Subject: Six-axis soldering robot arm, 150 a year

We supply soldering stations to machine builders, who bolt them into their own assembly lines. We need a six-axis robot arm with its wire feeder and soldering iron, ready to fit. Please plan for 150 a year.

The arm stands on our stand, on four M8 bolts in a 160 mm square. Its base may reach no more than 230 mm behind the waist axis, mating plugs apart, and the robot may weigh 50 kg at most. Reach is 649 mm from shoulder axis to wrist centre. The tool flange is ISO 9409-1-31.5-4-M5. It carries 4 kg, tool included, centred up to 70 mm beyond the flange and 40 mm off its axis.

The waist must turn 200° each way at 350°/s or more, since our customers place work behind the arm too. With the tool connected, the iron must turn 100° each way about the flange axis. The tip should return within 0.05 mm and press on a joint with no more than 4 N. The heater runs at up to 450 °C.

Solder wire is 0.5 to 1.2 mm thick, on reels 68 mm across and 60 mm wide with a 20 mm bore. Our cabinet gives 200 V and 1 kW, and the line gives air at 5 bar. The robot works indoors behind a fence, to IP40. When the fence door opens, motor power is cut and the arm must stay where it is.

Line staff must be able to change the iron without aiming it again, and to take off the whole tool without opening its wiring.

You are a machine builder with a job shop behind you. We know that you have no moulding or stamping tools for such numbers, and that two fitters with hand tools do the assembly.

---

**What the stretched arm asks**

I start with the worst pose: arm level, wrist straight, 4 kg centred 70 mm beyond the flange. Links of 310 and 335 mm with a 50 mm elbow offset give the reach: 310 + √(335² + 50²) = 649 mm. The flange lies 85 mm further out, so the load hangs 0.80 m from the shoulder.

I allow 11 kg for the upper arm with its drives, 4 kg each for elbow and forearm, and 2 kg for the wrist. The shoulder (J2) then holds 9.81 × (11 × 0.12 + 4 × 0.33 + 4 × 0.50 + 2 × 0.66 + 4 × 0.80) = 90 N m. The same sum gives about 35 N m at the elbow (J3) and, rounded up, 7 N m at the wrist pitch (J5). The forearm roll (J4) sees the same 7 N m when the wrist is bent. J6 sees 4 × 9.81 × 0.04 = 1.6 N m.

A 0.05 mm return leaves no room for backlash, so every axis gets a strain wave reducer with its own crossed roller bearing. Planetary gears would put their play at the end of a 0.8 m lever.

| Axis | Motor | Total ratio | Needs, N m | Rated, N m |
|---|---|---|---|---|
| J2 | 400 W | 101 | 90 | 103 |
| J3 | 150 W | 139 | 35 | 49 |
| J4 | 100 W | 64 | 7 | 15 |
| J5 | 100 W | 57 | 7 | 9 |
| J6 | 50 W | 51 | 1.6 | 6 |

The waist (J1) lifts no weight and only has inertia to turn, about 5.2 kg m² when stretched. Its 400 W drive peaks at 127 N m, so it reaches 420°/s (7.3 rad/s) in 5.2 × 7.3 / 127 = 0.3 s, or in 0.38 s under the power cap below.

**Where motors and leads go**

A motor on the waist axis would block the way for the leads. I use a hollow reducer and set the motor beside it, with a 25:40 belt. Lying behind the 189 mm drum, that 110 mm motor would end at 205 mm before any panel or connector, and the limit is 230. Upright, 57.5 mm from the axis, it fits in the base, and the connectors end at 203 mm.

At the shoulder the leads can pass beside the motor's slim rear end, so the motor sits on the axis, mostly inside the upper arm's drum, and drives its reducer directly. The far cheek takes the reducer's output. The near cheek carries a 6818 bearing on a ring with an 82 mm bore, through which the motor goes in. The bearing floats against a wave spring, so that the reducer alone locates the arm along the axis. The elbow is held likewise between two fork plates.

The wrist hangs on one side arm only. A fork would need a second bearing, and a second arm on the side where the tool's cables hang.

J6's two leads have to follow J5's turn. Twisting them inside its 10.6 mm sleeve would work them hard over 240°. Instead, 190 mm of each lies in a flat coil round the sleeve and only bends.

**Stopping a waist that turns more than once round**

Two hundred degrees each way is more than a full turn, so a fixed peg can't be the stop. A loose steel dog lies in a track of the base. The turntable's groove picks it up after 160°, and 82° later it meets a polyurethane buffer. That puts the hard stop at 242°, just beyond the controller's 240°.

With the tool hanging down, about 96 J squeeze the 63 mm buffer by a third, with roughly 10 kN. With the full 4 kg straight out it is 5.2 × 7.3² / 2 = 140 J, and I expect 40% and about 14 kN, which needs a crash test. J3 has a steel tongue in a groove of the elbow, with a small buffer at each end.

**The soldering end**

An air slide lowers the iron onto the joint. With the slide raised, the tip lies on the J6 axis, 276 mm below the flange, and the iron leans 17° from it. The slide's 10 mm stroke takes the tip 10 × sin 17° = 2.9 mm off that axis. The controller must therefore take its tool point with the slide down, and let the arm follow when J6 swings wire and iron round a joint. The plate that sets the lean has slots centred on the raised tip, which keeps its place when the lean is changed.

An air cylinder could press the iron straight onto the joint, but then air pressure would set the force. I let the slide run to the end of its 10 mm stroke and float the iron on a ball slide with 3 mm of travel. About 3.7 N of weight floats there. The spring bears between 9 × 0.16 = 1.4 N at first contact and 6 × 0.16 = 1.0 N at full lift. The tip presses with 2.3 to 2.7 N, and friction adds up to 0.3 N.

The iron's holder is clamped in two plastic bushes, which keep heat from the slides. A dog on the release screw enters a hole in the holder, so an iron goes back at the same height within 0.1 mm and the same angle within 1°.

Wire passes a knurled wheel and a sprung roller. The needle's guide and the needle have bores of 1.5 and 1.4 mm, which pass 1.2 mm wire.

**Making 150 a year without moulds**

The six links are hollow, with bosses and seats on many sides. Milled from solid they would be mostly swarf, and welded they would need straightening before boring. I have them sand cast in A356 round cores, with walls mostly of 6 to 11 mm and 1° of draft, and machine the seats, mating faces and holes. There are no vents; the castings shed the motors' heat.

Most covers and the boxes are sintered in nylon powder, which needs no tool and allows sunk screws, bosses and channels in one piece. Motor plates are cut by laser, with slots for belt tension. Rings, pulleys and sleeves are turned. Small brackets of the head are milled from aluminium. Motors, reducers, bearings, belts, slides, heater and connectors are bought.

**Putting it together, and taking it apart**

The fitters build from the base up. J1's belt is hung before its motor goes in. Once the upper arm hangs on its support ring, their hands are free for motor and reducer. The loom is tested on the bench and threaded from the base outward; slim couplings let it pass the sleeves. A 5 mm pin locks each of J1 to J5 while its encoder is set.

The tool is built and wired on the bench too. It hangs from an adapter by four M4 screws. Two plugs and one air tube free it; the tube ends under the lower box, which is held by four screws, and its hose has to be loosened in the gland on the forearm.

**Check against the brief**

- Reach 649 mm: met. Foot (four M8 on a 160 mm square) and flange (four M5 on 31.5 mm): met.
- 4 kg with tool: met by calculation for the holding torques, tightest at J2, 90 of 103 N m. The tool takes about 2.5 kg of it. With 4 kg on top of the tool, J2 would need about 90 + 2.5 × 9.81 × 0.80 = 110 N m, which is too much for continuous holding. J2's motor is shut in a casting, so its temperature at 90 N m must be measured before release.
- Waist: ±240° and 420°/s, met, with the motor at 5,712 rpm. J6's motor would need 6,120 rpm for its full 720°/s; its maker must confirm that.
- Behind the axis: 203 of 230 mm, met. Mass: 43.5 of 50 kg by estimate, met, to be weighed.
- Iron turn: the cables hang in a bight that pays out as J6 turns; whether it allows 100° each way is to be tested. The bare wrist turns further than the tool's lines allow, so with the tool on the controller keeps J6 within 100° each way, and J5 between 80° up and 100° down.
- Return within 0.05 mm, and the iron's return after a change: to be tested.
- Tip force: at rest at most 3.0 of 4 N by calculation, within the 3 mm of float. The blow of 0.38 kg landing at up to 100 mm/s isn't in that sum; the speed that keeps it under 4 N has to be worked out, and set at the slide's speed valves. What the heater's cable and the guide tube add is to be tested.
- Wire and reel: sizes met; whether 0.5 mm wire feeds without buckling in the 1.5 mm bore is to be tested.
- Heater at 450 °C: to be tested. The bushes are for 250 °C and the ball slide's grease for 200 °C.
- 1 kW: the motors' ratings add up to 1,200 W and the heater takes 200 W. They don't all peak together, but the average has to be measured. The waist alone can ask 127 × 7.3 = 927 W at the end of its start, 1,127 W with the heater, so the controller caps the six drives' draw at 650 W together. Brakes, tool and encoders take 24 × 3.0 + 5 × 0.6 = 75 W, which leaves 75 W for losses and the controller itself. With 30% lost on the way, 455 W reach the waist. It has its full torque up to 455 / 127 = 3.6 rad/s, and the stretched arm's start takes 5.2 × 3.6 / 127 + (140 − 5.2 × 3.6² / 2) / 455 = 0.38 s instead of 0.3 s. That is with the waist moving alone; when other axes move too, they share the 650 W, and the cycle grows longer. Whether the cabinet also holds the controller, six drives and the 100, 24 and 5 V supplies is a question to the buyer.
- Air at 5 bar: met, the slide gives 11 N and lifts about 4 N. IP40: met at the feeder's floor. The case slides off past the post, which takes a slot 21 mm wide, and left open that would let the 1 mm probe in. A rim on the post's collar, 62 mm across, covers the slot from below with a gap of 0.5 mm. The slot's far corners lie √(10.5² + 27²) = 29 mm from the post's axis, within the rim's 31 mm, and the case slides off over the rim. The feeder's cover misses IP40: its two windows are 3 and 4 mm wide, and wire, pinch lever and nozzle pass slots of 4 to 11 mm. It needs panes, and lips that leave under 1 mm. The arm itself is to be tested with the 1 mm probe.
- Holding without power: every servo motor has a spring brake. J2's must hold 90 / 101 = 0.9 N m; to be tested.
- Tool off without opening its wiring: met, though the air tube has to be drawn out of the forearm. No moulding or stamping tools: met.

Three weak spots remain. The J1 stop's 14 kN press hard on the end of the turntable's cast groove, with 14,000 / (13.2 × 6.5) = 163 MPa on the flat between its round corners. That is close to the yield point of heat-treated A356, so the groove's end may need a steel insert; the stress at its root is still to be calculated. Each J3 buffer holds under 1 cm³, and a fully loaded forearm brings about 14 J, twice what it brings with the tool hanging; the tongue must be recalculated for that, and that stop needs a crash test. The shoulder casting has pads about 19 mm thick, fed through thinner walls, so they may shrink inside. The order to the foundry must ask for chills there, and the first casting is to be sawn through at the pads.

design.py (build123d, millimetres) builds the pieces and their assembly, and ends with product, the parts list, where each made piece names the folder of its shop programs. Its other words: bodies: what moves as one, the first standing still; joins: how the copies of a body hold; joints: a tree, each at 0 in the pose drawn; stops: copies that meet at the end of a range; couples: gears, screws, belts and cables; followers: pushed along until they touch; springs: their two ends; cables: drawn only; order: each copy with the way it comes from, and how far; show: about six seconds of the product at work; stands: false if it is held, hung or bolted down; mounted: what a wall, door or bench holds; pushed: stays until it is moved on; yearly: how many are made in a year; spec: the ratings, loads, sizes and flows of such a product; drives: what moves each axis; tools: tool points with their payload. Part 1 of 5:

FILE: design.py
"""Six-axis soldering robot: a 649 mm arm with wire feeder and iron head. It faces -x; the near side is -y."""
import math
from collections import defaultdict, namedtuple
from functools import cache

from build123d import *


# ---------------------------------------------------------------- axes and pose
SHOULDER_HEIGHT, UPPER_ARM, ELBOW_OFFSET, FOREARM, WRIST_TO_FLANGE, FLANGE_TO_TIP = 350, 310, 50, 335, 85, 276
ARM_LEAN, FOREARM_RISE, WRIST_LEAN, TOOL_ROLL, IRON_LEAN = 30, 20, 18, -6, 17
DRAFT, LEAD_IN, COVER_WALL, FIT, PRESS = 1, 0.5, 2.5, 0.04, 0.02  # a pilot is FIT under its seat, and a press fit PRESS tight

# ---------------------------------------------------------------- screws: pitch, clearance hole, head across
# Cap screws are class 12.9 in zinc flake. Those in drives and tool, and all set screws, are set with thread locker.
PITCH = {2: 0.4, 2.5: 0.45, 3: 0.5, 4: 0.7, 5: 0.8, 6: 1, 8: 1.25}
CLEAR = {2: 2.4, 2.5: 2.9, 3: 3.4, 4: 4.5, 5: 5.5, 6: 6.6, 8: 9}
HEAD = {2: 3.8, 2.5: 4.5, 3: 5.5, 4: 7, 5: 8.5, 8: 13}
TAPPING_PILOT = 2.2
EARTH_LUG = (8, 12, 2)  # across, tail, thickness with its toothed washer
SPACER_M5, SPACER_M4, SPOT_DEEP = (5, 8, 28, 7), (4, 7, 22, 6), 1.5  # hexagon spacers: thread, across flats, long, stud
CLIP, CLIP_WALL, CLIP_REACH = (24, 10, 10), 1.5, 19  # harness clip: inside width and height, length; from its screw to its middle
# A pin through two reamed holes locks each of J1 to J5 at a known angle, and a gauge in the flange's dowel hole does so for J6.
# The encoders are set there once the reducers are bolted down, and again after a change of belt, motor or cells.
ORIGIN_PIN, ORIGIN_DEEP = 5, 10

# ---------------------------------------------------------------- drives
# Strain wave units. z = 0 is the flange's face on the output side, and +z points to the output.
# They are sold with up to sixteen holes to a circle; eight are drawn and used
Gear = namedtuple("Gear", "flange thick pcd screw body body_long out long out_pcd out_screw hollow stub hub hub_pcd hub_screw")
GEAR_25 = Gear(110, 8, 101, 4, 92, 22, 86, 34, 74, 5, 29, 33, 54, 44, 4)
GEAR_20 = Gear(90, 7, 83, 3, 75, 18, 70, 28, 60, 4, 21, 24, 38, 30.5, 2.5)
GEAR_17 = Gear(80, 7, 73, 3, 65, 16, 60, 27, 51, 3, 19, 22, 34, 27.5, 2.5)
GEAR_14 = Gear(70, 6, 63, 3, 55, 12, 50, 20, 45, 2.5, 14, 17, 30, 23.5, 2.5)
GEAR_J2 = GEAR_25._replace(hollow=0, stub=18, hub=30)
GEAR_J6 = GEAR_14._replace(body_long=6, long=12, hollow=0, stub=11, hub=18)
GEAR_SCREWS, STUB_LONG = 8, 3
J5_SCREW_HOLES = (0, 2, 5, 7, 8, 10, 13, 15)  # the eight of the sixteen that lie clear of the belt's spans
# Servo motors. z = 0 is the mounting face, and +z points along the shaft.
Motor = namedtuple("Motor", "square stator brake encoder encoder_d flange pilot pcd screw screws shaft shaft_long end_screw")
MOTOR_400 = Motor(60, 56, 26, 28, 52, 7, 50, 70, 5, 4, 14, 30, 5)
MOTOR_100 = Motor(40, 42, 22, 18, 36, 6, 30, 46, 4, 2, 8, 20, 3)
MOTOR_50 = MOTOR_100._replace(stator=28, brake=20, shaft_long=25)
MOTOR_150 = MOTOR_100._replace(stator=54)
SHAFT_FLAT, MOTOR_PILOT_HIGH = 0.5, 2.5
POWER_PORT, ENCODER_PORT = (16, 9, 7), (12, 7, 6)  # the motors' sockets: wide, high, deep
# The loom ends in slim couplings wherever a plug wouldn't pass a sleeve or a finger wouldn't reach it. Each has a key of its own: across, and its poles and rating.
COUPLING_LONG = 26
COUPLINGS = {**{f"{axis} motor coupling": (8, f"6 poles with leading earth, 250 V 3 A, key {key}") for axis, key in (("J3", "A"), ("J5", "B"), ("J6", "C"))},
             **{f"{axis} encoder coupling": (7, f"5 poles, 30 V 1 A, key {key}") for axis, key in (("J3", "A"), ("J5", "B"), ("J6", "C"))},
             "Heater coupling": (9, "2 poles and leading earth, 250 V 5 A"), "Signal coupling": (10, "12 poles, screened, 30 V 1.5 A")}
# Toothed belts, HTD 5M and 3M: pitch line over the tips, groove, toothed width, belt's width and back, pulley hub.
Belt = namedtuple("Belt", "pitch over groove deep face wide back hub hub_long set_screw set_long")
HTD_5M = Belt(5, 0.57, 3, 2.15, 13.5, 12, 1.7, 30, 8, 4, 8)
HTD_3M = Belt(3, 0.38, 2, 1.25, 7.5, 6, 1.2, 20, 6, 3, 6)
PULLEY_FLANGE, PULLEY_RIM, PULLEY_GAP = 1, 2, 0.5
# Belt stages: teeth, centre distance, the driven pulley's neck, whether its flange is outermost, its screws' length.
Stage = namedtuple("Stage", "gear motor belt small large centres neck flange_out screw_long plate")
# Slotted motor plates: thickness, size along and across the belt, corner, slots' places, screw, how far the motor slides in to slacken its belt.
Plate = namedtuple("Plate", "thick along across corner slot_along slot_across screw slack")
PLATE_J1, PLATE_J4, PLATE_SIDE = Plate(5, 64, 94, 8, 13, 38, 5, 4.5), Plate(4, 44, 66, 8, 8, 27, 4, 4.5), Plate(4, 72, 44, 16, 28, 7, 4, 1.5)
TAKE_UP = 1.5
LOBE = (36, 194)  # the J3 motor's axis in the upper arm
LOBE_SPAN = math.hypot(LOBE[0], UPPER_ARM - LOBE[1])
LOBE_ANGLE = math.degrees(math.atan2(LOBE[1] - UPPER_ARM, LOBE[0]))
STAGE_J1 = Stage(GEAR_25, MOTOR_400, HTD_5M, 25, 40, 57.5, 10.5, False, 30, PLATE_J1)
STAGE_J3 = Stage(GEAR_20, MOTOR_150, HTD_3M, 32, 44, LOBE_SPAN, 3.5, True, 16, PLATE_SIDE)
STAGE_J4 = Stage(GEAR_17, MOTOR_100, HTD_3M, 32, 40, 43.5, 11.5, False, 25, PLATE_J4)
STAGE_J5 = Stage(GEAR_14, MOTOR_100, HTD_3M, 32, 36, 117, 0.5, True, 12, PLATE_SIDE)
BEARING_6818, BEARING_6814, BEARING_623 = (90, 115, 13), (70, 90, 10), (3, 10, 4)
# The reducers locate J2 and J3. The support bearings slide on their rings, against wave springs: bore, outside, fitted height.
WAVE_J2, WAVE_J3, BEARING_PLAY = (90.5, 97, 3), (70.4, 74.8, 2.5), 0.02
J1_SLEEVE, J4_SLEEVE = (27.5, 24, 82, 50, 20, 3), (18, 15.4, 66, 35, 14, 2.5)  # tube, bore, long, flange, screws' radius, screw
SLEEVE_FLANGE, J5_SLEEVE, J5_SLEEVE_FLANGE = 3, (13, 10.6, 44, 30), 2

# ---------------------------------------------------------------- base
FOOT, FOOT_HIGH, FOOT_CORNER, FOOT_BOLTS, BOLT_SEAT, DATUM_HALF, DATUM_AT = 200, 20, 20, 160, 19, 56, 97.5  # four M8 on 160 square
DRUM, BASE_HIGH, RING, RING_HIGH, BASE_WALL = 189, 189, 198, 32, 11
REAR_X, REAR_HALF, REAR_WINDOW = 100, 71, (44, 48, 132)
FOOT_RELIEF, FOOT_DOWEL = (62, 3), (6, (58, -90))  # the base stands on its corners: half width and height of the gaps between them
PAD_Y, PAD_HALF, PAD_LOW, GUSSET = 76, 65, 33, (10, 93, 42, 64)  # the gussets under the battery cover: wide, reach, heights of their slope
J1_SEAT, DECK_LOW, DECK_BOSS, DECK_BORE = 166, 149, 126, 74
BOTTOM_DEEP, BOTTOM_THICK, BOTTOM_HALF = 5.5, 3, 93
BOTTOM_SCREWS = [(-64, 64), (-64, -64), (50, 76), (50, -76)]
REAR_COVER_SCREWS = [(side * y, z) for y, z in ((63, 90), (44, 179), (44, 16)) for side in (1, -1)]
PANEL_X, REAR_COVER_HALF = 174, 70
REAR_COVER = [(96, 15.5, 6), (161, 13.5, 4), (167, 19, -2), (PANEL_X - 4, 25, 4), (PANEL_X - 8, 122, 8), (110, 173, 8), (96, 180, 6)]
REAR_SOCKETS, AIR_INLETS, PANEL_THICK = [(-24, 72), (24, 72)], [(57, 66), (57, 45)], 6
# Bulkhead housings of heavy-duty connectors: size 10B for power and 6B for signals, so that neither hood fits the other's housing
Socket = namedtuple("Socket", "wide high way holes")
SOCKET_10B, SOCKET_6B = Socket(43, 93, (35, 65), (16, 41.5)), Socket(43, 80, (35, 52), (16, 35))
SOCKETS, SOCKET_PROUD, SOCKET_FLANGE, SOCKET_BACK = (SOCKET_10B, SOCKET_6B), 29, 4, 14
FLOOR_BOLTS, FLOOR_BOLT_LONG, WASHER_M8 = [(x * FOOT_BOLTS / 2, y * FOOT_BOLTS / 2) for x in (1, -1) for y in (1, -1)], 35, (8.4, 16, 1.6)
BATTERY_COVER_SCREWS = [(side * 59, z) for z in (92, 172) for side in (1, -1)]
BATTERY_COVER_DEEP, BATTERY_WAY, CARRIER_SCREWS = 28, (0, 112, 24), [(-36, 112), (36, 112)]
CELL, CELL_LONG, CELL_PITCH, CELL_LOW, CELL_Y = 14.5, 50.5, 20, 48, 11  # ER14505
BASE_EARTH, BASE_CLIP = (-54, 142), (-66, 0)
# J1's end stop is a steel dog that floats in a track of the base. The shoulder's groove takes it along after 160 degrees, and 82 further on it meets
# a buffer of polyurethane, 95 Shore A. At full speed with the tool hanging down, 96 J squeeze that by a third with about 10 kN; with the full 4 kg straight out it is 140 J and about 14 kN
DOG_R, DOG_AT, DOG_HALF, DOG_IN_BASE, DOG_IN_SHOULDER, DOG_PLAY = 72, -90, 12, 82, 160, 0.2
TRACK_WIDE, TRACK_FLOOR, TRACK_CORNER, TRACK_STOCK, DOG_GROOVE_DEEP = 24, 161, 5.2, 2, 7
J1_BUFFER, ABUTMENT, J1_ORIGIN = (20, 25, 50), 16, (-89, 0)  # wide, high and degrees; degrees
# The robot is hoisted by two transport brackets, which come off once it stands. Each is held by cap screws, two M5 in a pad of the shoulder and one M8
# in the base, so that J1 can't turn; the eyes are on the brackets, over the centre of mass
TRANSPORT_HOLES, TRANSPORT_DEEP = [(REAR_X - 14, side * (REAR_HALF - 12)) for side in (1, -1)], 16
BOARD, BOARD_Z, BOARD_HOLES, BOARD_STAND, BOARD_THICK = (88, 50), 152, (39, 20), 9, 1.6

# ---------------------------------------------------------------- shoulder
TABLE_LOW, RIDGE, ROOF_FRONT, ROOF_SLOPE, ROOF_EDGE, TABLE_WALL, TABLE_FLOOR, WELL = 190.5, 262, 254, 30, 3, 10, 208, 92
CHEEK = [(0, SHOULDER_HEIGHT, 78), (0, 258, 49)]
CHEEK_IN, CHEEK_OUT, CHEEK_SEAT, CHEEK_BORE = 64, 95, 88, 111
HUB, HUB_PCD, HUB_PILOT_LONG = 130, 121, 8
LIFT_PAD_X, LIFT_PAD_Y, LIFT_PAD_Z, LIFT_HOLES, LIFT_HOLE_Z = -61, (67, 91), (246, 286), (73.5, 85), 261
CHEEK_PADS, CHEEK_PAD_PITCH, CHEEK_SCREW = (419, 226), 28, (33, 268)
CHEEK_COVER_HIGH, LAMP, COVER_EAR = 14, 20, (39, 223)
# The controller ends every range. Stop block, tab and lug stand beyond it, and their rubber strikers are left off
STOP_BLOCK, STOP_SCREWS = (-66, -42, 44, 60, 9), [(-59, 52), (-49, 52)]
WELL_SCREWS, SHOULDER_CLIP, SHOULDER_EARTH = [(29, 0), (-29, 0)], (-26, -26), (31, 45)  # the earth screw by radius and angle

# ---------------------------------------------------------------- upper arm: origin on J2, z toward J3
WAIST = [(0, 0, 64), (34, 90, 40), (41, 194, 32), (14, 196, 27), (-119, 84, -80)]
WAIST_HALF, WAIST_EDGE, WAIST_WALL, DISC, DISC_IN, DISC_BLEND = 62, 5, 8, 149, 50, 8
FORK_R, LOBE_R, FORK_OUT, FORK_SEAT, LOBE_BOSS = 58, 40, 80, 73, 76
FORK = [(0, UPPER_ARM, FORK_R), (*LOBE, LOBE_R)]
STOP_TAB, STOP_TAB_HOLES, J2_ORIGIN, DISC_HOLE = (50, 77, 296, 331), [(70, 322), (70, 308)], (-60, 34), (-60, -34)
J2_SEAT, J2_MOTOR = 54, 36
FORK_SCREWS = [(-51, 0), (50, 44), (50, -44), (128, 33), (128, -33)]  # along and across the cover, from J3
FORK_PADS = [((-29, -16), (-29, 16)), ((82, 37), (112, 32)), ((82, -37), (112, -32))]
FORK_COVER_HIGH, FORK_WAY, FORK_CLIP = 17, 34, 70
# J3's end stop is a steel tongue, let into the near plate, that runs in a groove of the elbow. Just beyond each end of the range it meets a buffer of
# polyurethane, 95 Shore A, which fills the groove after 2 degrees. The forearm at full speed, 7 J, asks 8.5 kN and bends the tongue with 150 MPa
J3_RANGE, J3_SPARE, J3_STOP_R, J3_GROOVE, J3_BUFFER = 164, 0.2, 47, (12, 20, 3.1), (10, 6)  # wide, deep and corner; wide and degrees
J3_TONGUE, J3_STOP_HEAD, J3_STOP_SCREWS, J3_STOP_GRIP = (11, 12, 2.1), (46, 68, 24, 4.2), [(58, 16), (58, -16)], 3.5  # wide, half angle and corner; from, to, half width and corner
J3_ORIGIN = (-36, 36)
# The J3 motor's way is milled to the end of its case. Its leads are plugged on the bench and pass a notch; their couplings stand in the far way
J3_RELIEF, J3_RELIEF_CORNER, J3_NOTCH, FAR_WAY = 6, 8.5, (-8, 4, 29), 52

# ---------------------------------------------------------------- elbow: origin on J3, the forearm toward -x
ELBOW_R, ELBOW_HALF, ELBOW_WALL = 57, 59, 7  # the drum runs 3 from the cast fork
HEAD_FRONT, HEAD_TOP, HEAD_HALF, HEAD_EDGE, HEAD_CENTRE = -58, 104, 54, 34, 20
CAP_TILT, CAP_AT = 30, 58
CAP_SCREWS = [(0, 82), (46, 26), (-46, 26), (0, -46.5)]  # across and up the cap's face
STOP_LUG, STOP_LUG_OUT = [(-42, 56, 5), (-28, 62, 5), (-30, 66, 4), (-45, 60, 4)], -76
J4_SEAT, J4_WALL, J3_WEB, J4_ORIGIN = -57, -42, 7, (0, -6.5)

# ---------------------------------------------------------------- forearm: the elbow's coordinates
# Rows: x, near y, far y, half height, corner radius.
FOREARM_ROWS = [(-59, -53, 53, 53, 33), (-100, -53, 52, 52, 30), (-145, -53, 50, 50, 22), (-205, -53, 48, 48, 18), (-264, -53, 47, 46, 16)]
NOSE_R, SIDE_IN, SIDE_OUT, SIDE_END, SIDE_HALF, FOREARM_WALL = 44, -38, -56, -150, 48, 7
FOREARM_SCREWS = [(-FOREARM - 39.5, 0), (-278, 37), (-278, -37), (-163, 37), (-163, -37)]  # x, height over J4
FOREARM_STUDS, FOREARM_COVER_HIGH = [(-233, 33), (-233, -33)], 21
BOX_SEAT, TOP_BOX, LOW_BOX = 52, (-258, -128, 36, 14), (-250, -166, 32, 13)  # from x, to x, half width, height
TOP_BOX_SCREWS, LOW_BOX_SCREWS = [(x, y) for x in (-250, -160) for y in (22, -22)], [(x, y) for x in (-214, -178) for y in (22, -22)]
TOP_BLOCK, PLUGS, GLAND_AT = (-212, -172, 28, 40), [(-234, 12), (-234, -12)], (-143, 0)
LOW_WAY, PLUG_WAY, GLAND_WAY, FOREARM_CLIP_SEAT = (-186, 0, 24), (-234, 0, 36), (*GLAND_AT, 20), 14
MANIFOLD_BACK, LOW_FITTINGS, MANIFOLD_SCREWS = -230, (-22, -9, 9, 22), [(-234, 26), (-234, -26)]
GALLERY, GALLERY_AT, GALLERY_END, GALLERY_PLUG, MANIFOLD_FEEDS = 5, (-240, 5.5), 26, (6, 5), (-6, 6)
SIDE_STOCK, SIDE_LEDGE, J5_ORIGIN = 2.3, 3, (28, 28)  # the side plate is milled where the wrist turns
GUARD_HALF, GUARD_WALL, GUARD_SKIRT, GUARD_HIGH, GUARD_FOOT = 22, 1.5, 4, 12.5, 3
# J6's two leads take J5's turn as a clock spring does, by bending alone. One on the other, 190 of each lie in a chamber on the belt guard, between a hub
# on the sleeve and a snug channel. The coil has 1.2 to 1.9 turns over J5's range, and is tight on neither hub nor wall
COIL_R, COIL_HIGH, COIL_EXIT, COIL_LANES = 29, 5.8, -50, (14.1, 16.9)  # chamber; where the channel leaves it; the leads' heights
CHANNEL, CHANNEL_BEND, CHANNEL_END = 3.4, 25, -212
HUB_RING, HUB_CAM, HUB_TURN, LEAD_SLOT = 8, (4, 6.2, 7.5), -130, (-2.8, 4, 8)  # the sleeve's slot: off the axis, wide, deep
GUARD_SCREWS = [(x, ELBOW_OFFSET + side * 27) for x in (-290, -218) for side in (1, -1)]
J5_SEAT, J5_MOTOR, J4_WEB, FRONT_WAY, FRONT_LID, FRONT_LID_SCREW, LID_THICK = -50, -46, 8, 68, 70, 27, 1.5
SIDE_WAY = (-166, 24, 52)  # a hand hole under the cover, to the couplings: x, wide, high

# ---------------------------------------------------------------- wrist: origin at its centre, the flange toward -z
WRIST_NEAR, WRIST_FAR, WRIST_END_R, WRIST_ROOM, WRIST_BOX, WRIST_SCREW_AT, WRIST_WAY, J5_WEB = -37, 50, 33, 38, 37, 31, 52, 6
WRIST_DOME, NIPPLE_AT, CASE_ROUND, CASE_SCREW_Z, WEB_WAY = 22, (-14, -31), 73.5, -54, 24
CASE_PLATE, CASE_LOW, CASE_SPIGOT, J6_SEAT, J6_MOTOR, WRIST_LID_PCD = 7, -60, 56, -64, -34, 59
FLANGE_PILOT, FLANGE_RECESS, FLANGE_PCD, FLANGE_DOWEL, FLANGE_BASE = 40, 20, 31.5, 5, 56  # ISO 9409-1-31.5-4-M5

# ---------------------------------------------------------------- feeder: origin on the adapter's underside
# The adapter stays on the flange. The whole tool, wired and tested, goes onto its bore and the flange's dowel, and hangs by four screws beside the wrist
ADAPTER_FLOOR, ADAPTER_RIM, ADAPTER_ROUND, ADAPTER_EAR, ADAPTER_GRIP, TIP_ROOM = 6, 2, 50, 6, 3, 2
TOOL_SCREWS, CLINCH_M4 = [(x, y) for x in (-59, 49) for y in (11, -11)], (7.9, 2, 5.4, 0.9)  # clinch nut: body across and high, shank across and long
BRACKET_THICK, BRACKET_BEND, BRACKET_X, BRACKET_FAR, BRACKET_SIDE, CASE_LOW_Z = 4, 5, (-79, 56), 57.5, -31, -70
POST, POST_FLANGE, POST_SPIGOT, POST_STUB, COLLAR = 20, (43, 8), 16, 14, (34, 10)
COLLAR_RIM = (62, 1.5)  # it covers the slot in the feeder case's floor from below, with a gap of 0.5
POST_BORE, BODY_POCKET = (12, -68), (-78, -55, -53, -36, -45)  # they take weight off the wrist: across and floor; x, z and floor
POST_SCREWS, POST_DOG = [(0, 16), (-16, 0), (0, -16)], (2.5, 2.5)  # the screws make post and feeder one unit; a set screw's dog clocks the head on the stub
WIRE_Y, FEED_AXIS, FEED_WHEEL, NEMA_17 = -42, (-34, -36), 14, (42, 34, 31, 22, 5)  # square, long, holes, pilot, shaft
WIRE_Z = FEED_AXIS[1] + FEED_WHEEL / 2
ROLLER_AT, LEVER_PIVOT, LEVER_Y = (FEED_AXIS[0], WIRE_Z + BEARING_623[1] / 2), (-22.5, -23), (-39.5, -35.5)
LEVER_TAIL, TAIL_TOP, TAIL_SLOT, PINCH_LIFT = 5, 2, (-26.5, -18), 8  # a thumb on the tail lifts the roller, until the tail meets the end of its slot
FEEDER_BODY, FEEDER_FLOOR, FEEDER_FACE, FEEDER_COVER_OUT = (-81, -15, -56, -9), -35, -48, -53
THUMB_AT, BODY_SCREW, JAM_SENSOR_X, RUN_OUT_SCREWS, BUTTON_AT = (-47, -17), (-72, -17), -59, [(-2, -16), (-2, -42)], (-5, -54)
CASE_SCREWS, BODY_GRIP = [(-73, -63), (49, -24), (16, -63)], 8
VALVE_AT, VALVE, VALVE_HOLES, TOOL_EARTH = (-38, 14), (27.5, 67, 10), (-1.5, 19.9), (0, 32)  # 10 mm valve, screws 21.4 apart
# The tool's lines are gripped in a tab that is bent down from the bracket, so that no pull on them reaches the case
SKIRT_LOW, GLAND_TAB, TAB_SCREWS, CASE_WINDOW = -19, (-36, 35, -59), [(-30, -40), (30.5, -40)], (-24, 26, -56)  # from x, to x, down to z
TOOL_GLANDS = [("Cable gland", 12, (15, -24)), ("Cable gland", 12, (-12, -24)), ("Hose gland", 16, (-12, -45)), ("Cable gland", 12, (15, -45))]  # signals, 100 V, air, heater
# Two terminal strips under the bracket: long, wide, high, screws' spacing, poles, pitch
Strip = namedtuple("Strip", "long wide high screws poles pitch")
SIGNAL_STRIP, POWER_STRIP, SIGNAL_STRIP_AT, POWER_STRIP_AT, STRIP_EAR = Strip(48, 12, 12, 41, 12, 2.54), Strip(38, 12, 12, 31, 3, 7.5), (32, 4.5), (33, 39), 4
SPOOL_AT, SPOOL, SPOOL_WIDE, SPOOL_BORE, SPOOL_STAND, RETAINER, KNOB = (40, -51), 68, 60, 20, 5, (48, 9, 22), (18, 26)

# ---------------------------------------------------------------- head: origin at the tip, z up the iron
BAR_X, BAR_Z, BAR_HALF, BAR_SCREWS, BAR_CLAMP, BAR_SLIT = (-52, 17), (-98, -82), 10, (-46, -28), 11.5, 1.5
DROP_THICK, ANGLE_THICK, ANGLE_RADII, ANGLE_SCREWS, ANGLE_SPAN = 8, 5, (142, 152, 162), (-15.5, -10.5), (134, 170, -23)
DROP_LEDGE, TILT = (3, 5), (-0.5, 13.5)  # the ledge squares the plate to the bar; the iron tilts so far toward the J6 axis
STAY_AT, STAY_RING = (139, -20), (-6, 24, 31)  # the hose stay's eye by radius from the tip and degrees; its ring beside and above the eye
SLIDE_X, TABLE_X, SLIDE_Z, STROKE, PORTS, PORT_Y = (-30, -19), -16, (103, 163), 10, (108, 117), -4.5
SLIDE_SCREWS, SLIDE_DOWELS, SLIDE_DOWEL, TABLE_CLEAR = (142, 154), (136, 160), (3, 10), 1
BLOCK_Z, BLOCK_FRONT, BLOCK_REAR, BLOCK_HALF = (92, 162), -10, 16, 12
# The cushion is a ball slide between the air slide's table and the block, which carries iron and needle. A lug on the block rides in the window of a stop plate
CUSHION, CUSHION_Z, CARRIAGE_HALF, RAIL_HALF, RAIL_HIGH, SMALL_GRIP, BLOCK_LIP = 3, (103, 133), 8.5, 4, 4, 2, 3
RAIL_SCREWS, BLOCK_SCREWS, CUSHION_STOP_SCREWS = [(0, 109), (0, 127)], [(y, z) for z in (108, 128) for y in (6, -6)], [(6, 147.5), (-6, 147.5)]
LUG, CUSHION_STOP, CUSHION_SEAT, CUSHION_GAP = (4.5, 153, 157), (11, 137), 140, 0.5  # half width and heights; half width and foot
HOOD, HOOD_CHAMBER, HOOD_SCREWS, HOOD_GRIP, LEAD_WAY = (32, 136), (29.5, 6, 143.5), [(6.5, 139.5), (-6.5, 139.5)], 10, (8, 149, 159)  # to x, from z; to x, to y, from z; wide, from z, to z
TIP, TIP_CONE, TIP_LONG, CAP, CAP_TOP, CAP_COLLAR, SHIELD = 9, 26, 50, 14, 71, (19, 17, 9), 30  # the collar: across, across flats, long
# Holder, heater, tip and cap are clamped in two plastic bushes, which keep the heat from block and slides. Their bore leaves the hot holder 0.08 of play
HOLDER, HOLDER_TOP, BUSH, BUSH_BORE, BUSH_Z, CLAMP_Z, RELEASE_Z, RELEASE_DOG = 12, 146, (14, 8), 12.12, (92, 131), 115.5, 142, 3
HEATER, HEATER_NOSE, HEATER_SET_Z, HEATER_SOCKET_Z, HEATER_PLUG_AT, HEATER_PLUG_LONG = 7, ((5, 21), (8, 51)), 78, 150, (24, 151.5), 30
NEEDLE_ANGLE, NEEDLE_CLAMP_AT, NEEDLE_END, GUIDE, GUIDE_SPAN = 21, 56, 9, 5, (18, 99)
NEEDLE_PIN_X, NEEDLE_ARM_Z, NEEDLE_BLOCK, AIM_Z = -24, (82, 92), (-38, 8, 60), 70.5  # the block: front, half width, underside
NEEDLE_PIN, PIN_FLAT, PIN_HEAD, ARM_BORE, ARM_SCREWS = 6, 2.2, (9, 2), 14.5, [(-6.5, 8.5), (-6.5, -8.5)]
LINK_THICK, LINK_SCREWS = 3, [(-32, 64), (-32, 77)]

ADD, CUT, KEEP = Mode.ADD, Mode.SUBTRACT, Mode.INTERSECT
PLANES, WAYS = {"x": Plane.YZ, "y": Plane.XZ, "z": Plane.XY}, {"x": Vector(1, 0, 0), "y": Vector(0, 1, 0), "z": Vector(0, 0, 1)}


# ================================================================ sketches and features
def polar(r, degrees, about=(0, 0)):
    return about[0] + r * math.cos(math.radians(degrees)), about[1] + r * math.sin(math.radians(degrees))


def ring(pcd, count=GEAR_SCREWS, about=(0, 0), start=None):
    """A bolt circle; by default its holes straddle the axes."""
    return [polar(pcd / 2, (180 / count if start is None else start) + 360 * k / count, about) for k in range(count)]


def grid(u, v, about=(0, 0)):
    return [(about[0] + a * u, about[1] + b * v) for a, b in ((1, 1), (-1, 1), (-1, -1), (1, -1))]


def turn(points, degrees, about):
    """Points given along and across a line that leaves "about" at that angle."""
    return [polar(v, degrees + 90, polar(u, degrees, about)) for u, v in points]


def outline(circles, inset=0):
    """The face inside a band that runs anticlockwise round circles (u, v, radius); a negative radius is hollow."""
    rounds = [(Vector(u, v), r - inset) for u, v, r in circles]
    normals = []
    for (a, ra), (b, rb) in zip(rounds, rounds[1:] + rounds[:1]):
        normals.append(math.atan2((b - a).Y, (b - a).X) - math.acos((ra - rb) / (b - a).length))
    on = lambda k, angle: rounds[k][0] + Vector(math.cos(angle), math.sin(angle)) * rounds[k][1]
    edges = []
    for k, (_, r) in enumerate(rounds):
        come, go = normals[k - 1], normals[k]
        if r:
            sweep = (go - come) % math.tau if r > 0 else -((come - go) % math.tau)
            edges.append(Edge.make_three_point_arc(on(k, come), on(k, come + sweep / 2), on(k, go)))
        edges.append(Edge.make_line(on(k, go), on((k + 1) % len(rounds), go)))
    return Face(Wire(edges))


def oblong(u0, u1, v0, v1, r=0):
    return [(u1 - r, v1 - r, r), (u0 + r, v1 - r, r), (u0 + r, v0 + r, r), (u1 - r, v0 + r, r)]


def rectangle(u0, u1, v0, v1, r=0):
    return outline(oblong(u0, u1, v0, v1, r))


def polygon(*points):
    return Face(Wire.make_polygon([(u, v, 0) for u, v in points]))


def disc(d, at=(0, 0)):
    return Face(Wire.make_circle(d / 2, Plane((*at, 0))))


def slot(a, b, wide):
    return outline([(*a, wide / 2), (*b, wide / 2)])


def arc_slot(r, wide, start, end):
    """A slot along a circle about the origin, anticlockwise between two angles."""
    at = lambda reach, angle: Vector(*polar(reach, angle))
    arcs = [Edge.make_three_point_arc(*(at(r + side * wide / 2, angle) for angle in (start, (start + end) / 2, end))) for side in (1, -1)]
    ends = [Edge.make_three_point_arc(at(r - wide / 2, angle), at(r, angle) + at(wide / 2, angle + way), at(r + wide / 2, angle)) for angle, way in ((start, -90), (end, 90))]
    return Face(Wire(arcs + ends))


def sector(r, wide, start, end, corners):
    """A band along a circle about the origin, with radial ends. corners: the radius at its start, and that at its end."""
    at = lambda reach, angle: Vector(*polar(reach, angle))
    arcs = [Edge.make_three_point_arc(*(at(r + side * wide / 2, angle) for angle in (start, (start + end) / 2, end))) for side in (1, -1)]
    face = Face(Wire(arcs + [Edge.make_line(at(r - wide / 2, angle), at(r + wide / 2, angle)) for angle in (start, end)]))
    for radius, angle in zip(corners, (start, end)):
        face = face.fillet_2d(radius, face.vertices().sort_by_distance(at(r, angle))[:2]) if radius else face
    return face


def level(axis, at):
    """The sketch plane across an axis. Its coordinates are (y, z) across x, (x, z) across y and (x, y) across z."""
    return PLANES[axis].offset(-at if axis == "y" else at)


def slab(axis, faces, a, b, mode=ADD, taper=0):
    """Extrudes sketches along an axis from a to b."""
    way = WAYS[axis] * math.copysign(1, b - a)
    laid = [level(axis, a) * face for face in (faces if isinstance(faces, list) else [faces])]
    return extrude([face if face.normal_at().dot(way) > 0 else -face for face in laid], abs(b - a), way, taper=taper, mode=mode)


def drafted(axis, face, parting, a, b, mode=ADD, taper=DRAFT):
    """Extrudes a sketch both ways from a parting, with draft."""
    with BuildPart() as both:
        slab(axis, face, parting, a, taper=taper)
        slab(axis, face, parting, b, taper=taper)
    add(both.part, mode=mode)


def rod(axis, d, a, b, at=((0, 0),), mode=ADD):
    slab(axis, [disc(d, place) for place in at], a, b, mode)


def holes(axis, d, a, b, at=((0, 0),)):
    rod(axis, d, a, b, at, CUT)


def block(x0, x1, y0, y1, z0, z1, mode=ADD):
    slab("z", rectangle(min(x0, x1), max(x0, x1), min(y0, y1), max(y0, y1)), z0, z1, mode)


def turned(axis, profile, at=(0, 0), mode=ADD):
    """Revolves a profile of (diameter, place along the axis) about an axis through "at"."""
    base = level(axis, 0)
    centre = base.from_local_coords(at)
    section = Face(Wire.make_polygon([centre + base.x_dir * (d / 2) + WAYS[axis] * w for d, w in profile]))
    revolve(section, Axis(centre, WAYS[axis]), mode=mode)


def seat(axis, d, mouth, floor, at=(0, 0)):
    """A bore with a lead-in at its mouth."""
    lead = math.copysign(LEAD_IN, floor - mouth)
    turned(axis, [(0, mouth), (d + 2 * LEAD_IN, mouth), (d, mouth + lead), (d, floor), (0, floor)], at, CUT)


def stepped(outside, inside=(), lead=LEAD_IN):
    """The profile of a turned piece from (diameter, from, to) steps in rising order; outer corners are chamfered."""
    def side(steps, out):
        points = []
        for k, (d, a, b) in enumerate(steps):
            c = min(lead, (b - a) / 3)
            proud = [d and (not 0 <= j < len(steps) or out * (d - steps[j][0]) > 2 * c + 0.3) for j in (k - 1, k + 1)]
            points += [(d - 2 * c * out, a), (d, a + c)] if proud[0] else [(d, a)]
            points += [(d, b - c), (d - 2 * c * out, b)] if proud[1] else [(d, b)]
        return points
    return side(outside, 1) + side(inside or [(0, outside[0][1], outside[-1][2])], -1)[::-1]


def turned_piece(profile):
    with BuildPart() as piece:
        turned("z", profile)
    return piece.part


def crown(circles, high, skirt, edge, wall=0):
    """A cover's body on z = 0: a skirt, then a quarter ellipse "edge" wide up to its top. With wall: the room inside."""
    with BuildPart() as body:
        slab("z", outline(circles, wall), -bool(wall), skirt)
        angles = [math.radians(a) for a in (0, 16, 32, 48, 64, 80)]
        rise = (high - wall - skirt) / math.sin(angles[-1])
        loft([Plane.XY.offset(skirt + rise * math.sin(a)) * outline(circles, wall + (edge - wall) * (1 - math.cos(a))) for a in angles])
    return body.part


def shell_cover(circles, high, skirt, edge, screws, screw, grip, pads=()):
    """Builds a crowned cover with sunk screws on bosses. pads: (sketch, height) of what stands on it."""
    with BuildPart() as room:
        add(crown(circles, high, skirt, edge, COVER_WALL))
        holes("z", HEAD[screw] + 4.5, -2, high, screws)
    add(crown(circles, high, skirt, edge))
    for face, top in pads:
        slab("z", face, skirt + 1, top)
    add(room.part, mode=CUT)
    holes("z", CLEAR[screw], 0, grip, screws)
    holes("z", HEAD[screw] + 1, grip, high + 5, screws)


# ================================================================ base
J1_MOTOR_AT = (STAGE_J1.centres, 0)
J1_POSTS = grid(PLATE_J1.slot_along, PLATE_J1.slot_across, J1_MOTOR_AT)
TRACK_END = DOG_HALF + DOG_IN_BASE + J1_BUFFER[2]
BOTTOM_PLATE = [(-BOTTOM_HALF + 10, 52, 10), (-BOTTOM_HALF + 10, -52, 10), (-52, -BOTTOM_HALF + 10, 10), (40, -BOTTOM_HALF + 10, 10),
                (BOTTOM_HALF - 7, -57, 10), (BOTTOM_HALF - 7, 57, 10), (40, BOTTOM_HALF - 10, 10), (-52, BOTTOM_HALF - 10, 10)]


def gussets(gap=0):
    wide, reach, low, high = GUSSET
    with BuildPart() as pair:
        slab("y", [rectangle(*sorted((side * (PAD_HALF - wide - gap), side * (PAD_HALF + gap))), 5, high + 10) for side in (1, -1)], PAD_Y - 10, reach + gap, taper=DRAFT * (not gap))
        slab("x", polygon((0, 0), (reach + gap, 0), (reach + gap, low + gap), (PAD_Y, high + 2 * gap), (0, high + 2 * gap)), -FOOT, FOOT, KEEP)
    return pair.part


@cache
def base_skin(stock=0):
    """The base as it is moulded, parted on y = 0; stock lies on the faces that are milled."""
    with BuildPart() as foot:
        slab("z", rectangle(-FOOT / 2 - 1, FOOT / 2, -FOOT / 2, FOOT / 2, FOOT_CORNER), -stock, FOOT_HIGH + 2)
        block(0, FOOT / 2 + stock, FOOT_CORNER - FOOT / 2, FOOT / 2 - FOOT_CORNER, -stock, FOOT_HIGH + 2)
        drafted("y", rectangle(-FOOT / 2 - 0.8, FOOT, -FOOT_HIGH, FOOT_HIGH + 1), 0, -FOOT, FOOT, KEEP)
    with BuildPart() as skin:
        turned("z", [(0, 5), (RING, 5), (RING, RING_HIGH - 2), (DRUM, RING_HIGH + 1), (DRUM, BASE_HIGH + stock), (0, BASE_HIGH + stock)])
        block(-FOOT, FOOT, PAD_Y, FOOT, PAD_LOW, BASE_HIGH + 10, CUT)
        block(-PAD_HALF, PAD_HALF, 0, PAD_Y, 5, BASE_HIGH + stock)
        slab("z", rectangle(0, REAR_X, -REAR_HALF, REAR_HALF, 3), 5, BASE_HIGH + stock)
        block(0, REAR_X + stock, 3 - REAR_HALF, REAR_HALF - 3, 5, BASE_HIGH + stock)
        add([foot.part, gussets()])
    return skin.part


@cache
def base_room(stock=0):
    """What the core leaves free: the motor's room under the deck, and the reducer's over it"""
    inner, deck_top = DRUM - 2 * BASE_WALL, J1_SEAT - GEAR_25.thick
    with BuildPart() as room:
        rod("z", inner, -25, BASE_HIGH + 25)
        block(-FOOT, FOOT, PAD_Y - BASE_WALL, FOOT, -30, BASE_HIGH + 30, CUT)
        slab("z", rectangle(0, REAR_X - 8, BASE_WALL - REAR_HALF, REAR_HALF - BASE_WALL, 8), -25, DECK_LOW)
        block(-FOOT, FOOT, -FOOT, FOOT, DECK_LOW, TRACK_FLOOR + TRACK_STOCK, CUT)
        rod("z", DECK_BOSS, deck_top, J1_SEAT - 2, mode=CUT)
        slab("z", disc(DRUM) - disc(2 * (DOG_R - TRACK_STOCK) + TRACK_WIDE), TRACK_FLOOR, BASE_HIGH + 25, CUT)
        slab("z", [sector(DOG_R + 5, TRACK_WIDE + 6, *sorted(DOG_AT + side * (TRACK_END + angle) for angle in (-2, ABUTMENT)), (3, 3)) for side in (1, -1)], TRACK_FLOOR, TRACK_FLOOR + J1_BUFFER[1], CUT)
        rod("z", DECK_BORE, DECK_LOW, J1_SEAT)
        rod("z", GEAR_25.flange - 6, deck_top + 2, J1_SEAT)
        slab("x", rectangle(-REAR_WINDOW[0], *REAR_WINDOW, 12), REAR_X - 20, REAR_X + 25)
    return room.part


def datum_edges():
    return [rectangle(-DATUM_AT - 30, -DATUM_AT, -DATUM_HALF, DATUM_HALF, 10.5), rectangle(-DATUM_HALF, DATUM_HALF, -DATUM_AT - 30, -DATUM_AT, 10.5)]


def foot_gaps():
    half = FOOT_RELIEF[0]
    return [rectangle(-FOOT / 2 - 20, -70, -half, half, 8.5)] + [rectangle(-half, half, *sorted((side * 70, side * (FOOT / 2 + 20))), 8.5) for side in (1, -1)]


def dog_track(reach):
    return sector(DOG_R, TRACK_WIDE, DOG_AT - reach, DOG_AT + reach, (TRACK_CORNER, TRACK_CORNER))


def make_stop_dog():
    with BuildPart() as dog:
        slab("z", sector(DOG_R, TRACK_WIDE - 2 * DOG_PLAY, 90 - DOG_HALF, 90 + DOG_HALF, (TRACK_CORNER, TRACK_CORNER)), 0, TABLE_LOW + DOG_GROOVE_DEEP - 0.5 - TRACK_FLOOR)
    return dog.part


def make_j1_buffer():
    """Narrower than its track, so that it has room to swell."""
    wide, high, angle = J1_BUFFER
    corner = TRACK_CORNER - (TRACK_WIDE - wide) / 2
    with BuildPart() as buffer:
        slab("z", sector(DOG_R, wide, 90 - angle / 2, 90 + angle / 2, (corner, corner)), 0, high)
    return buffer.part


def make_base():
    deck_top = J1_SEAT - GEAR_25.thick
    with BuildPart() as base:
        add(base_skin())
        add(base_room(), mode=CUT)
        # Foot: bolt seats, and two milled edges and a dowel hole to set the robot by.
        slab("z", foot_gaps(), 0, FOOT_RELIEF[1], CUT)
        holes("z", FOOT_DOWEL[0], 0, FOOT_HIGH + 2, [FOOT_DOWEL[1]])
        holes("z", CLEAR[8], 0, FOOT_HIGH, FLOOR_BOLTS)
        holes("z", 17, BOLT_SEAT, FOOT_HIGH + 2, FLOOR_BOLTS)
        slab("z", datum_edges(), 0, FOOT_HIGH + 2, CUT)
        slab("z", outline(BOTTOM_PLATE, -0.5), 0, BOTTOM_DEEP, CUT)
        holes("z", 4, BOTTOM_DEEP, BOTTOM_DEEP + 8, BOTTOM_SCREWS)
        # Deck: the reducer's seat above, the motor's posts below
        seat("z", GEAR_25.flange, J1_SEAT - 2, deck_top)
        holes("z", GEAR_25.screw, DECK_LOW, deck_top, ring(GEAR_25.pcd))
        holes("z", 14, DECK_LOW - 1, DECK_LOW + SPOT_DEEP, J1_POSTS + [BASE_CLIP, J1_MOTOR_AT])
        holes("z", SPACER_M5[0], DECK_LOW, deck_top, J1_POSTS)
        holes("z", SPACER_M4[0], DECK_LOW, deck_top, [BASE_CLIP])
        # The stop dog's track, and the origin pin's hole in the rim
        slab("z", dog_track(TRACK_END), TRACK_FLOOR, BASE_HIGH, CUT)
        holes("z", ORIGIN_PIN, BASE_HIGH - ORIGIN_DEEP, BASE_HIGH, [J1_ORIGIN])
        # Covers' screws and the way to the battery board.
        holes("x", 4, REAR_X - 9, REAR_X, REAR_COVER_SCREWS + [BASE_EARTH])
        holes("y", 4, PAD_Y - 9, PAD_Y, BATTERY_COVER_SCREWS + CARRIER_SCREWS)
        holes("y", BATTERY_WAY[2], PAD_Y - BASE_WALL - 1, PAD_Y, [BATTERY_WAY[:2]])
        holes("z", 8, BASE_HIGH - TRANSPORT_DEEP, BASE_HIGH, TRANSPORT_HOLES)  # for the transport brackets' screws
    return base.part


def make_bottom_plate():
    with BuildPart() as plate:
        slab("z", outline(BOTTOM_PLATE), 0, BOTTOM_THICK)
        holes("z", CLEAR[4], 0, BOTTOM_THICK, BOTTOM_SCREWS)
    return plate.part


def make_rear_cover():
    back = PANEL_X
    grooves = [slot((y, z), (y + 30 * math.copysign(1, y), z) if abs(y) > 60 else (y, z + math.copysign(30, z - 90)), 9) for y, z in REAR_COVER_SCREWS]
    with BuildPart() as room:
        slab("y", outline(REAR_COVER, 3), 3 - REAR_COVER_HALF, REAR_COVER_HALF - 3)
        slab("x", [slot((y, z), (y + 30 * math.copysign(1, y), z) if abs(y) > 60 else (y, z + math.copysign(30, z - 90)), 14) for y, z in REAR_COVER_SCREWS], REAR_X - 20, back, CUT)
        block(back - PANEL_THICK, back, -REAR_COVER_HALF, REAR_COVER_HALF, 10, 122, CUT)  # the connector panel is thicker
    with BuildPart() as cover:
        slab("y", outline(REAR_COVER), -REAR_COVER_HALF, REAR_COVER_HALF)
        fillet(cover.edges().group_by(Axis.Y)[0] + cover.edges().group_by(Axis.Y)[-1], 3)
        block(0, REAR_X, -FOOT, FOOT, 0, FOOT, CUT)
        add(room.part, mode=CUT)
        slab("x", grooves, REAR_X + 4, back, CUT)
        holes("x", CLEAR[4], REAR_X, REAR_X + 4, REAR_COVER_SCREWS)
        for (_, _, (across, along), screws), (y, z) in zip(SOCKETS, REAR_SOCKETS):
            slab("x", rectangle(y - across / 2, y + across / 2, z - along / 2, z + along / 2, 2), back - PANEL_THICK, back, CUT)
            holes("x", CLEAR[4], back - PANEL_THICK, back, grid(*screws, (y, z)))
        holes("x", 10.3, back - PANEL_THICK, back, AIR_INLETS)
    return cover.part


def make_battery_cover():
    top, far = BASE_HIGH - 1, PAD_Y + BATTERY_COVER_DEEP
    grooves = lambda wide: [slot((x, z), (x + math.copysign(20, x), z), wide) for x, z in BATTERY_COVER_SCREWS]
    with BuildPart() as room:
        slab("y", rectangle(COVER_WALL - PAD_HALF, PAD_HALF - COVER_WALL, PAD_LOW + 1 + COVER_WALL, top - COVER_WALL, 4), PAD_Y, far - COVER_WALL)
        slab("y", grooves(13), PAD_Y, far, CUT)
    with BuildPart() as cover:
        slab("y", rectangle(-PAD_HALF, PAD_HALF, PAD_LOW + 1, top, 6), PAD_Y, far)
        fillet(cover.edges().group_by(Axis.Y)[-1], 4)
        add(room.part, mode=CUT)
        add(gussets(0.7), mode=CUT)
        slab("y", grooves(8), PAD_Y + 4, far, CUT)
        holes("y", CLEAR[4], PAD_Y, PAD_Y + 4, BATTERY_COVER_SCREWS)
    return cover.part


CELLS = [(CELL_PITCH * (k - 1.5), CELL_Y) for k in range(4)]
CELL_PLUGS, ENCODER_PLUGS, TRUNK_PLUG = [(x, -17) for x, _ in CELLS], [(11 * (k - 2.5), 17) for k in range(6)], (0, 3)  # on the board


def make_cell_carrier():
    """Clips for four cells and posts for the board; y = 0 lies on the base."""
    with BuildPart() as carrier:
        slab("y", rectangle(-46, 46, CELL_LOW - 4, BOARD_Z + BOARD[1] / 2, 4), 0, 3)
        for x, y in CELLS:
            block(x - CELL / 2 - 1.6, x + CELL / 2 + 1.6, 3, y + 3.6, CELL_LOW + 10, CELL_LONG + CELL_LOW - 10)
            block(x - CELL / 2 + 0.35, x + CELL / 2 - 0.35, y, y + 5, CELL_LOW, CELL_LONG + CELL_LOW, CUT)
        holes("z", CELL + 0.2, CELL_LOW, CELL_LOW + CELL_LONG, CELLS)
        block(-40, 40, 3, 9, CELL_LOW - 3, CELL_LOW - 0.3)
        block(-40, 40, 3, 8, CELL_LOW + CELL_LONG + 0.3, CELL_LOW + CELL_LONG + 3)
        rod("y", 7, 3, BOARD_STAND, grid(*BOARD_HOLES, (0, BOARD_Z)))
        holes("y", TAPPING_PILOT, 0, BOARD_STAND, grid(*BOARD_HOLES, (0, BOARD_Z)))
        holes("y", CLEAR[4], 0, 3, CARRIER_SCREWS)
        holes("y", BATTERY_WAY[2], 0, 3, [BATTERY_WAY[:2]])
    return carrier.part


def make_battery_board():
    with BuildPart() as board:
        slab("z", rectangle(-BOARD[0] / 2, BOARD[0] / 2, -BOARD[1] / 2, BOARD[1] / 2), 0, BOARD_THICK)
        holes("z", 3.2, 0, BOARD_THICK, grid(*BOARD_HOLES))
    return board.part

# ================================================================ shoulder
def roof(drop=0):
    """The side view of the turntable: its back slopes away under the upper arm."""
    reach = DRUM / 2 + 5
    return polygon((-reach, 150), (reach, 150), (reach, RIDGE - drop - reach * math.tan(math.radians(ROOF_SLOPE))), (0, RIDGE - drop), (-reach, ROOF_FRONT - drop))


def cheek_screws(side):
    return [(way * CHEEK_PAD_PITCH / 2, z) for z in CHEEK_PADS for way in (1, -1)] + [(-side * CHEEK_SCREW[0], CHEEK_SCREW[1])]


@cache
def shoulder_skin(stock=0):
    """Turntable and cheeks, parted on x = 0."""
    with BuildPart() as cheek:
        slab("y", outline(CHEEK), CHEEK_IN - 2, CHEEK_OUT + stock)
        drafted("x", rectangle(CHEEK_IN, 200, 100, 500), 0, -100, 100, KEEP)
        slab("x", rectangle(LIFT_PAD_Y[0], LIFT_PAD_Y[1] + 0.5, *LIFT_PAD_Z, 3), -30, LIFT_PAD_X, taper=DRAFT)
    with BuildPart() as skin:
        rod("z", DRUM, TABLE_LOW - stock, RIDGE + 5)
        slab("y", roof(), -DRUM, DRUM, KEEP)
        fillet(skin.edges().filter_by(GeomType.ELLIPSE), ROOF_EDGE)
        slab("x", rectangle(STOP_BLOCK[2] - 2, CHEEK_IN + 2, RIDGE - 12, RIDGE), 0, STOP_BLOCK[0] - 2)
        add([cheek.part, cheek.part.mirror(Plane.XZ)])
    return skin.part


@cache
def shoulder_room():
    """The hollow of the turntable, its well, and the cable pockets of the cheeks"""
    with BuildPart() as room:
        rod("z", DRUM - 2 * TABLE_WALL, TABLE_LOW + DOG_GROOVE_DEEP + TABLE_WALL - 2, RIDGE)
        slab("y", roof(TABLE_WALL), -DRUM, DRUM, KEEP)
        turned("z", [(0, TABLE_LOW), (WELL + 22, TABLE_LOW), (WELL + 22, TABLE_LOW + TABLE_WALL), (WELL + 6, TABLE_FLOOR + 2), (0, TABLE_FLOOR + 2)], mode=CUT)
        rod("z", WELL - 4, TABLE_FLOOR + 2, RIDGE + 8)
        for side in (1, -1):
            with BuildPart(mode=Mode.PRIVATE) as pocket:
                slab("y", outline(CHEEK, 8), side * (CHEEK_IN + TABLE_WALL), side * (CHEEK_OUT + 25))
                rod("y", 2 * CHEEK[0][2] - 12, 0, side * FOOT, [CHEEK[0][:2]], CUT)
                slab("y", [slot(at, (at[0] * 1.6, CHEEK[1][1] + (at[1] - CHEEK[1][1]) * 1.6), 13) for at in cheek_screws(side)[2:]], 0, side * FOOT, CUT)
            add(pocket.part)
            slab("y", rectangle(-22, 14, 232, 251, 7), side * 30, side * (CHEEK_IN + TABLE_WALL + 2))
    return room.part


def make_shoulder():
    axis = (0, SHOULDER_HEIGHT)
    with BuildPart() as shoulder:
        add(shoulder_skin())
        add(shoulder_room(), mode=CUT)
        # J1 output
        seat("z", GEAR_25.out, TABLE_LOW, J1_SEAT + GEAR_25.long)
        holes("z", WELL, TABLE_FLOOR, RIDGE + 1)
        holes("z", CLEAR[5], TABLE_LOW, TABLE_FLOOR, ring(GEAR_25.out_pcd))
        holes("z", J1_SLEEVE[0] + 0.5, TABLE_LOW, TABLE_FLOOR)
        holes("z", 3, TABLE_LOW, TABLE_FLOOR, ring(2 * J1_SLEEVE[4], 2, start=90) + WELL_SCREWS)
        holes("z", 4, TABLE_LOW, TABLE_FLOOR, [polar(*SHOULDER_EARTH), SHOULDER_CLIP])
        holes("z", 4, RIDGE - 14, RIDGE, STOP_SCREWS)
        # The stop dog's groove, and the origin pins' holes: J1's pin goes in at the hole in the roof, J2's through the far cheek
        slab("z", dog_track(DOG_HALF + DOG_IN_SHOULDER), TABLE_LOW, TABLE_LOW + DOG_GROOVE_DEEP, CUT)
        holes("z", ORIGIN_PIN, TABLE_LOW, TABLE_LOW + 2 * ORIGIN_DEEP, [J1_ORIGIN])
        holes("z", ORIGIN_PIN + 1, TABLE_LOW + 2 * ORIGIN_DEEP, RIDGE, [J1_ORIGIN])
        holes("y", ORIGIN_PIN, CHEEK_IN - 1, CHEEK_OUT, [(J2_ORIGIN[0], SHOULDER_HEIGHT + J2_ORIGIN[1])])
        for side in (1, -1):
            holes("y", HUB + 1, side * CHEEK_SEAT, side * CHEEK_OUT, [axis])
            seat("y", CHEEK_BORE, side * CHEEK_SEAT, side * (CHEEK_IN - 1), axis)
            holes("y", 4, side * (CHEEK_SEAT - 12), side * CHEEK_SEAT, ring(HUB_PCD, about=axis))
            holes("y", 3, side * (CHEEK_OUT - 8), side * CHEEK_OUT, cheek_screws(side))
            holes("x", 5, LIFT_PAD_X, LIFT_PAD_X + 8, [(side * y, LIFT_HOLE_Z) for y in LIFT_HOLES])  # for the transport bracket
    return shoulder.part


def make_shoulder_cover(lamp):
    """Lies on z = 0, with y up the cheek."""
    pads = [(slot((-CHEEK_PAD_PITCH / 2, z), (CHEEK_PAD_PITCH / 2, z), 11), CHEEK_COVER_HIGH + 2) for z in CHEEK_PADS]
    with BuildPart() as cover:
        shell_cover(CHEEK, CHEEK_COVER_HIGH, 7, 8, cheek_screws(-1), 3, 10, pads)
        if lamp:
            rod("z", 5, CHEEK_COVER_HIGH - 1, CHEEK_COVER_HIGH + 1, ring(LAMP + 12, about=CHEEK[0][:2], start=0))
            holes("z", 16.2, 0, CHEEK_COVER_HIGH, [CHEEK[0][:2]])
            rod("z", 11, 0, 6, [COVER_EAR])  # for a cable tie
            holes("z", 3, 0, 6, [COVER_EAR])
    return cover.part


def make_well_cover():
    """A plug that stands on the turntable's floor and follows its roof."""
    with BuildPart() as plug:
        rod("z", WELL - 1, TABLE_FLOOR + 12, RIDGE)
        slab("y", roof(), -DRUM, DRUM, KEEP)
        slab("y", roof(3.5), -DRUM, DRUM, CUT)
        with BuildPart(mode=Mode.PRIVATE) as legs:
            rod("z", 7.5, TABLE_FLOOR, TABLE_FLOOR + 8, WELL_SCREWS)
            rod("z", 10, TABLE_FLOOR + 8, RIDGE, WELL_SCREWS)
            slab("y", roof(1), -DRUM, DRUM, KEEP)
        add(legs.part)
        holes("z", CLEAR[3], TABLE_FLOOR, RIDGE, WELL_SCREWS)
        holes("z", 6.5, TABLE_FLOOR + 10, RIDGE + 1, WELL_SCREWS)
    return plug.part


def make_stop_block():
    x0, x1, y0, y1, high = STOP_BLOCK
    with BuildPart() as stop:
        slab("z", rectangle(x0, x1, y0, y1, 2), 0, high)
        holes("z", CLEAR[4], 0, high, STOP_SCREWS)
        holes("z", 8, high - 4.5, high, STOP_SCREWS)
    return stop.part


# z = 0 of the hub and the support rings lies on their seat, and +z points outward
J2_HUB = stepped([(CHEEK_BORE - 2 * FIT, -HUB_PILOT_LONG, 0), (HUB, 0, CHEEK_OUT - CHEEK_SEAT)], [(GEAR_J2.out, -HUB_PILOT_LONG, 0), (24, 0, CHEEK_OUT - CHEEK_SEAT)])
J2_RING_END, J2_RING_STEP = WAIST_HALF - BEARING_6818[2] - CHEEK_SEAT, WAIST_HALF + WAVE_J2[2] - CHEEK_SEAT
J2_RING = stepped([(BEARING_6818[0] - BEARING_PLAY, J2_RING_END, J2_RING_STEP), (WAVE_J2[1] + 1, J2_RING_STEP, -HUB_PILOT_LONG),
                   (CHEEK_BORE - 2 * FIT, -HUB_PILOT_LONG, 0), (HUB, 0, CHEEK_OUT - CHEEK_SEAT)], [(82, J2_RING_END, -4), (100, -4, CHEEK_OUT - CHEEK_SEAT)])
J3_RING_END, J3_RING_STEP = ELBOW_HALF - BEARING_6814[2] - FORK_SEAT, ELBOW_HALF + WAVE_J3[2] - FORK_SEAT
J3_RING = stepped([(BEARING_6814[0] - BEARING_PLAY, J3_RING_END, J3_RING_STEP), (GEAR_20.body - FIT, J3_RING_STEP, 0), (GEAR_20.flange - 0.2, 0, GEAR_20.thick)],
                  [(60, J3_RING_END, GEAR_20.thick)])


def make_j2_hub():
    with BuildPart() as hub:
        turned("z", J2_HUB)
        holes("z", CLEAR[4], 0, 10, ring(HUB_PCD))
        holes("z", CLEAR[5], 0, 10, ring(GEAR_J2.out_pcd))
    return hub.part


def make_wave_spring(size):
    bore, outside, high = size
    return turned_piece(stepped([(outside, 0, high)], [(bore, 0, high)], 0))


def make_support_ring(profile, pcd, screw):
    with BuildPart() as support:
        turned("z", profile)
        holes("z", CLEAR[screw], 0, 10, ring(pcd))
    return support.part


# ================================================================ upper arm
ELBOW_AXIS = (0, UPPER_ARM)


def on_fork(points):
    return turn(points, LOBE_ANGLE, ELBOW_AXIS)


def on_fork_sketch(sketch):
    return Pos(ELBOW_AXIS) * Rot(0, 0, LOBE_ANGLE) * sketch


def j3_stop_sketches(play=0):
    """The head and the tongue of J3's stop; x points from J3 to its motor."""
    (start, end, half, round_), (wide, angle, corner) = J3_STOP_HEAD, J3_TONGUE
    return (rectangle(start - 5 * play, end + 5 * play, -half - 5 * play, half + 5 * play, round_),
            sector(J3_STOP_R, wide + 2 * play, -angle - play, angle + play, (corner, corner)))


def j3_notch():
    start, end, reach = J3_NOTCH
    return on_fork_sketch(rectangle(LOBE_SPAN + start, LOBE_SPAN + end, -reach, 0, 4.2))


def far_way():
    return slot(*on_fork([(LOBE_SPAN, side * (FAR_WAY - FORK_WAY) / 2) for side in (1, -1)]), FORK_WAY)


def motor_pockets(centre, degrees, corner=5):
    """The pocket for a side motor plate, and the window for its motor."""
    rounded = lambda u, v, r: outline([(*at, r) for at in turn(grid(u - r, v - r), degrees, centre)])
    return rounded(PLATE_SIDE.along / 2 + 1.5, PLATE_SIDE.across / 2 + 0.5, PLATE_SIDE.corner), rounded(MOTOR_100.square / 2 + 3, MOTOR_100.square / 2 + 1.5, corner)


def motor_window(centre, degrees, face, floor):
    pocket, window = motor_pockets(centre, degrees)
    slab("y", pocket, face, floor, CUT)
    slab("y", window, floor, floor + 22, CUT)
    holes("y", PLATE_SIDE.screw, floor, floor + 9, turn(grid(PLATE_SIDE.slot_along, PLATE_SIDE.slot_across), degrees, centre))
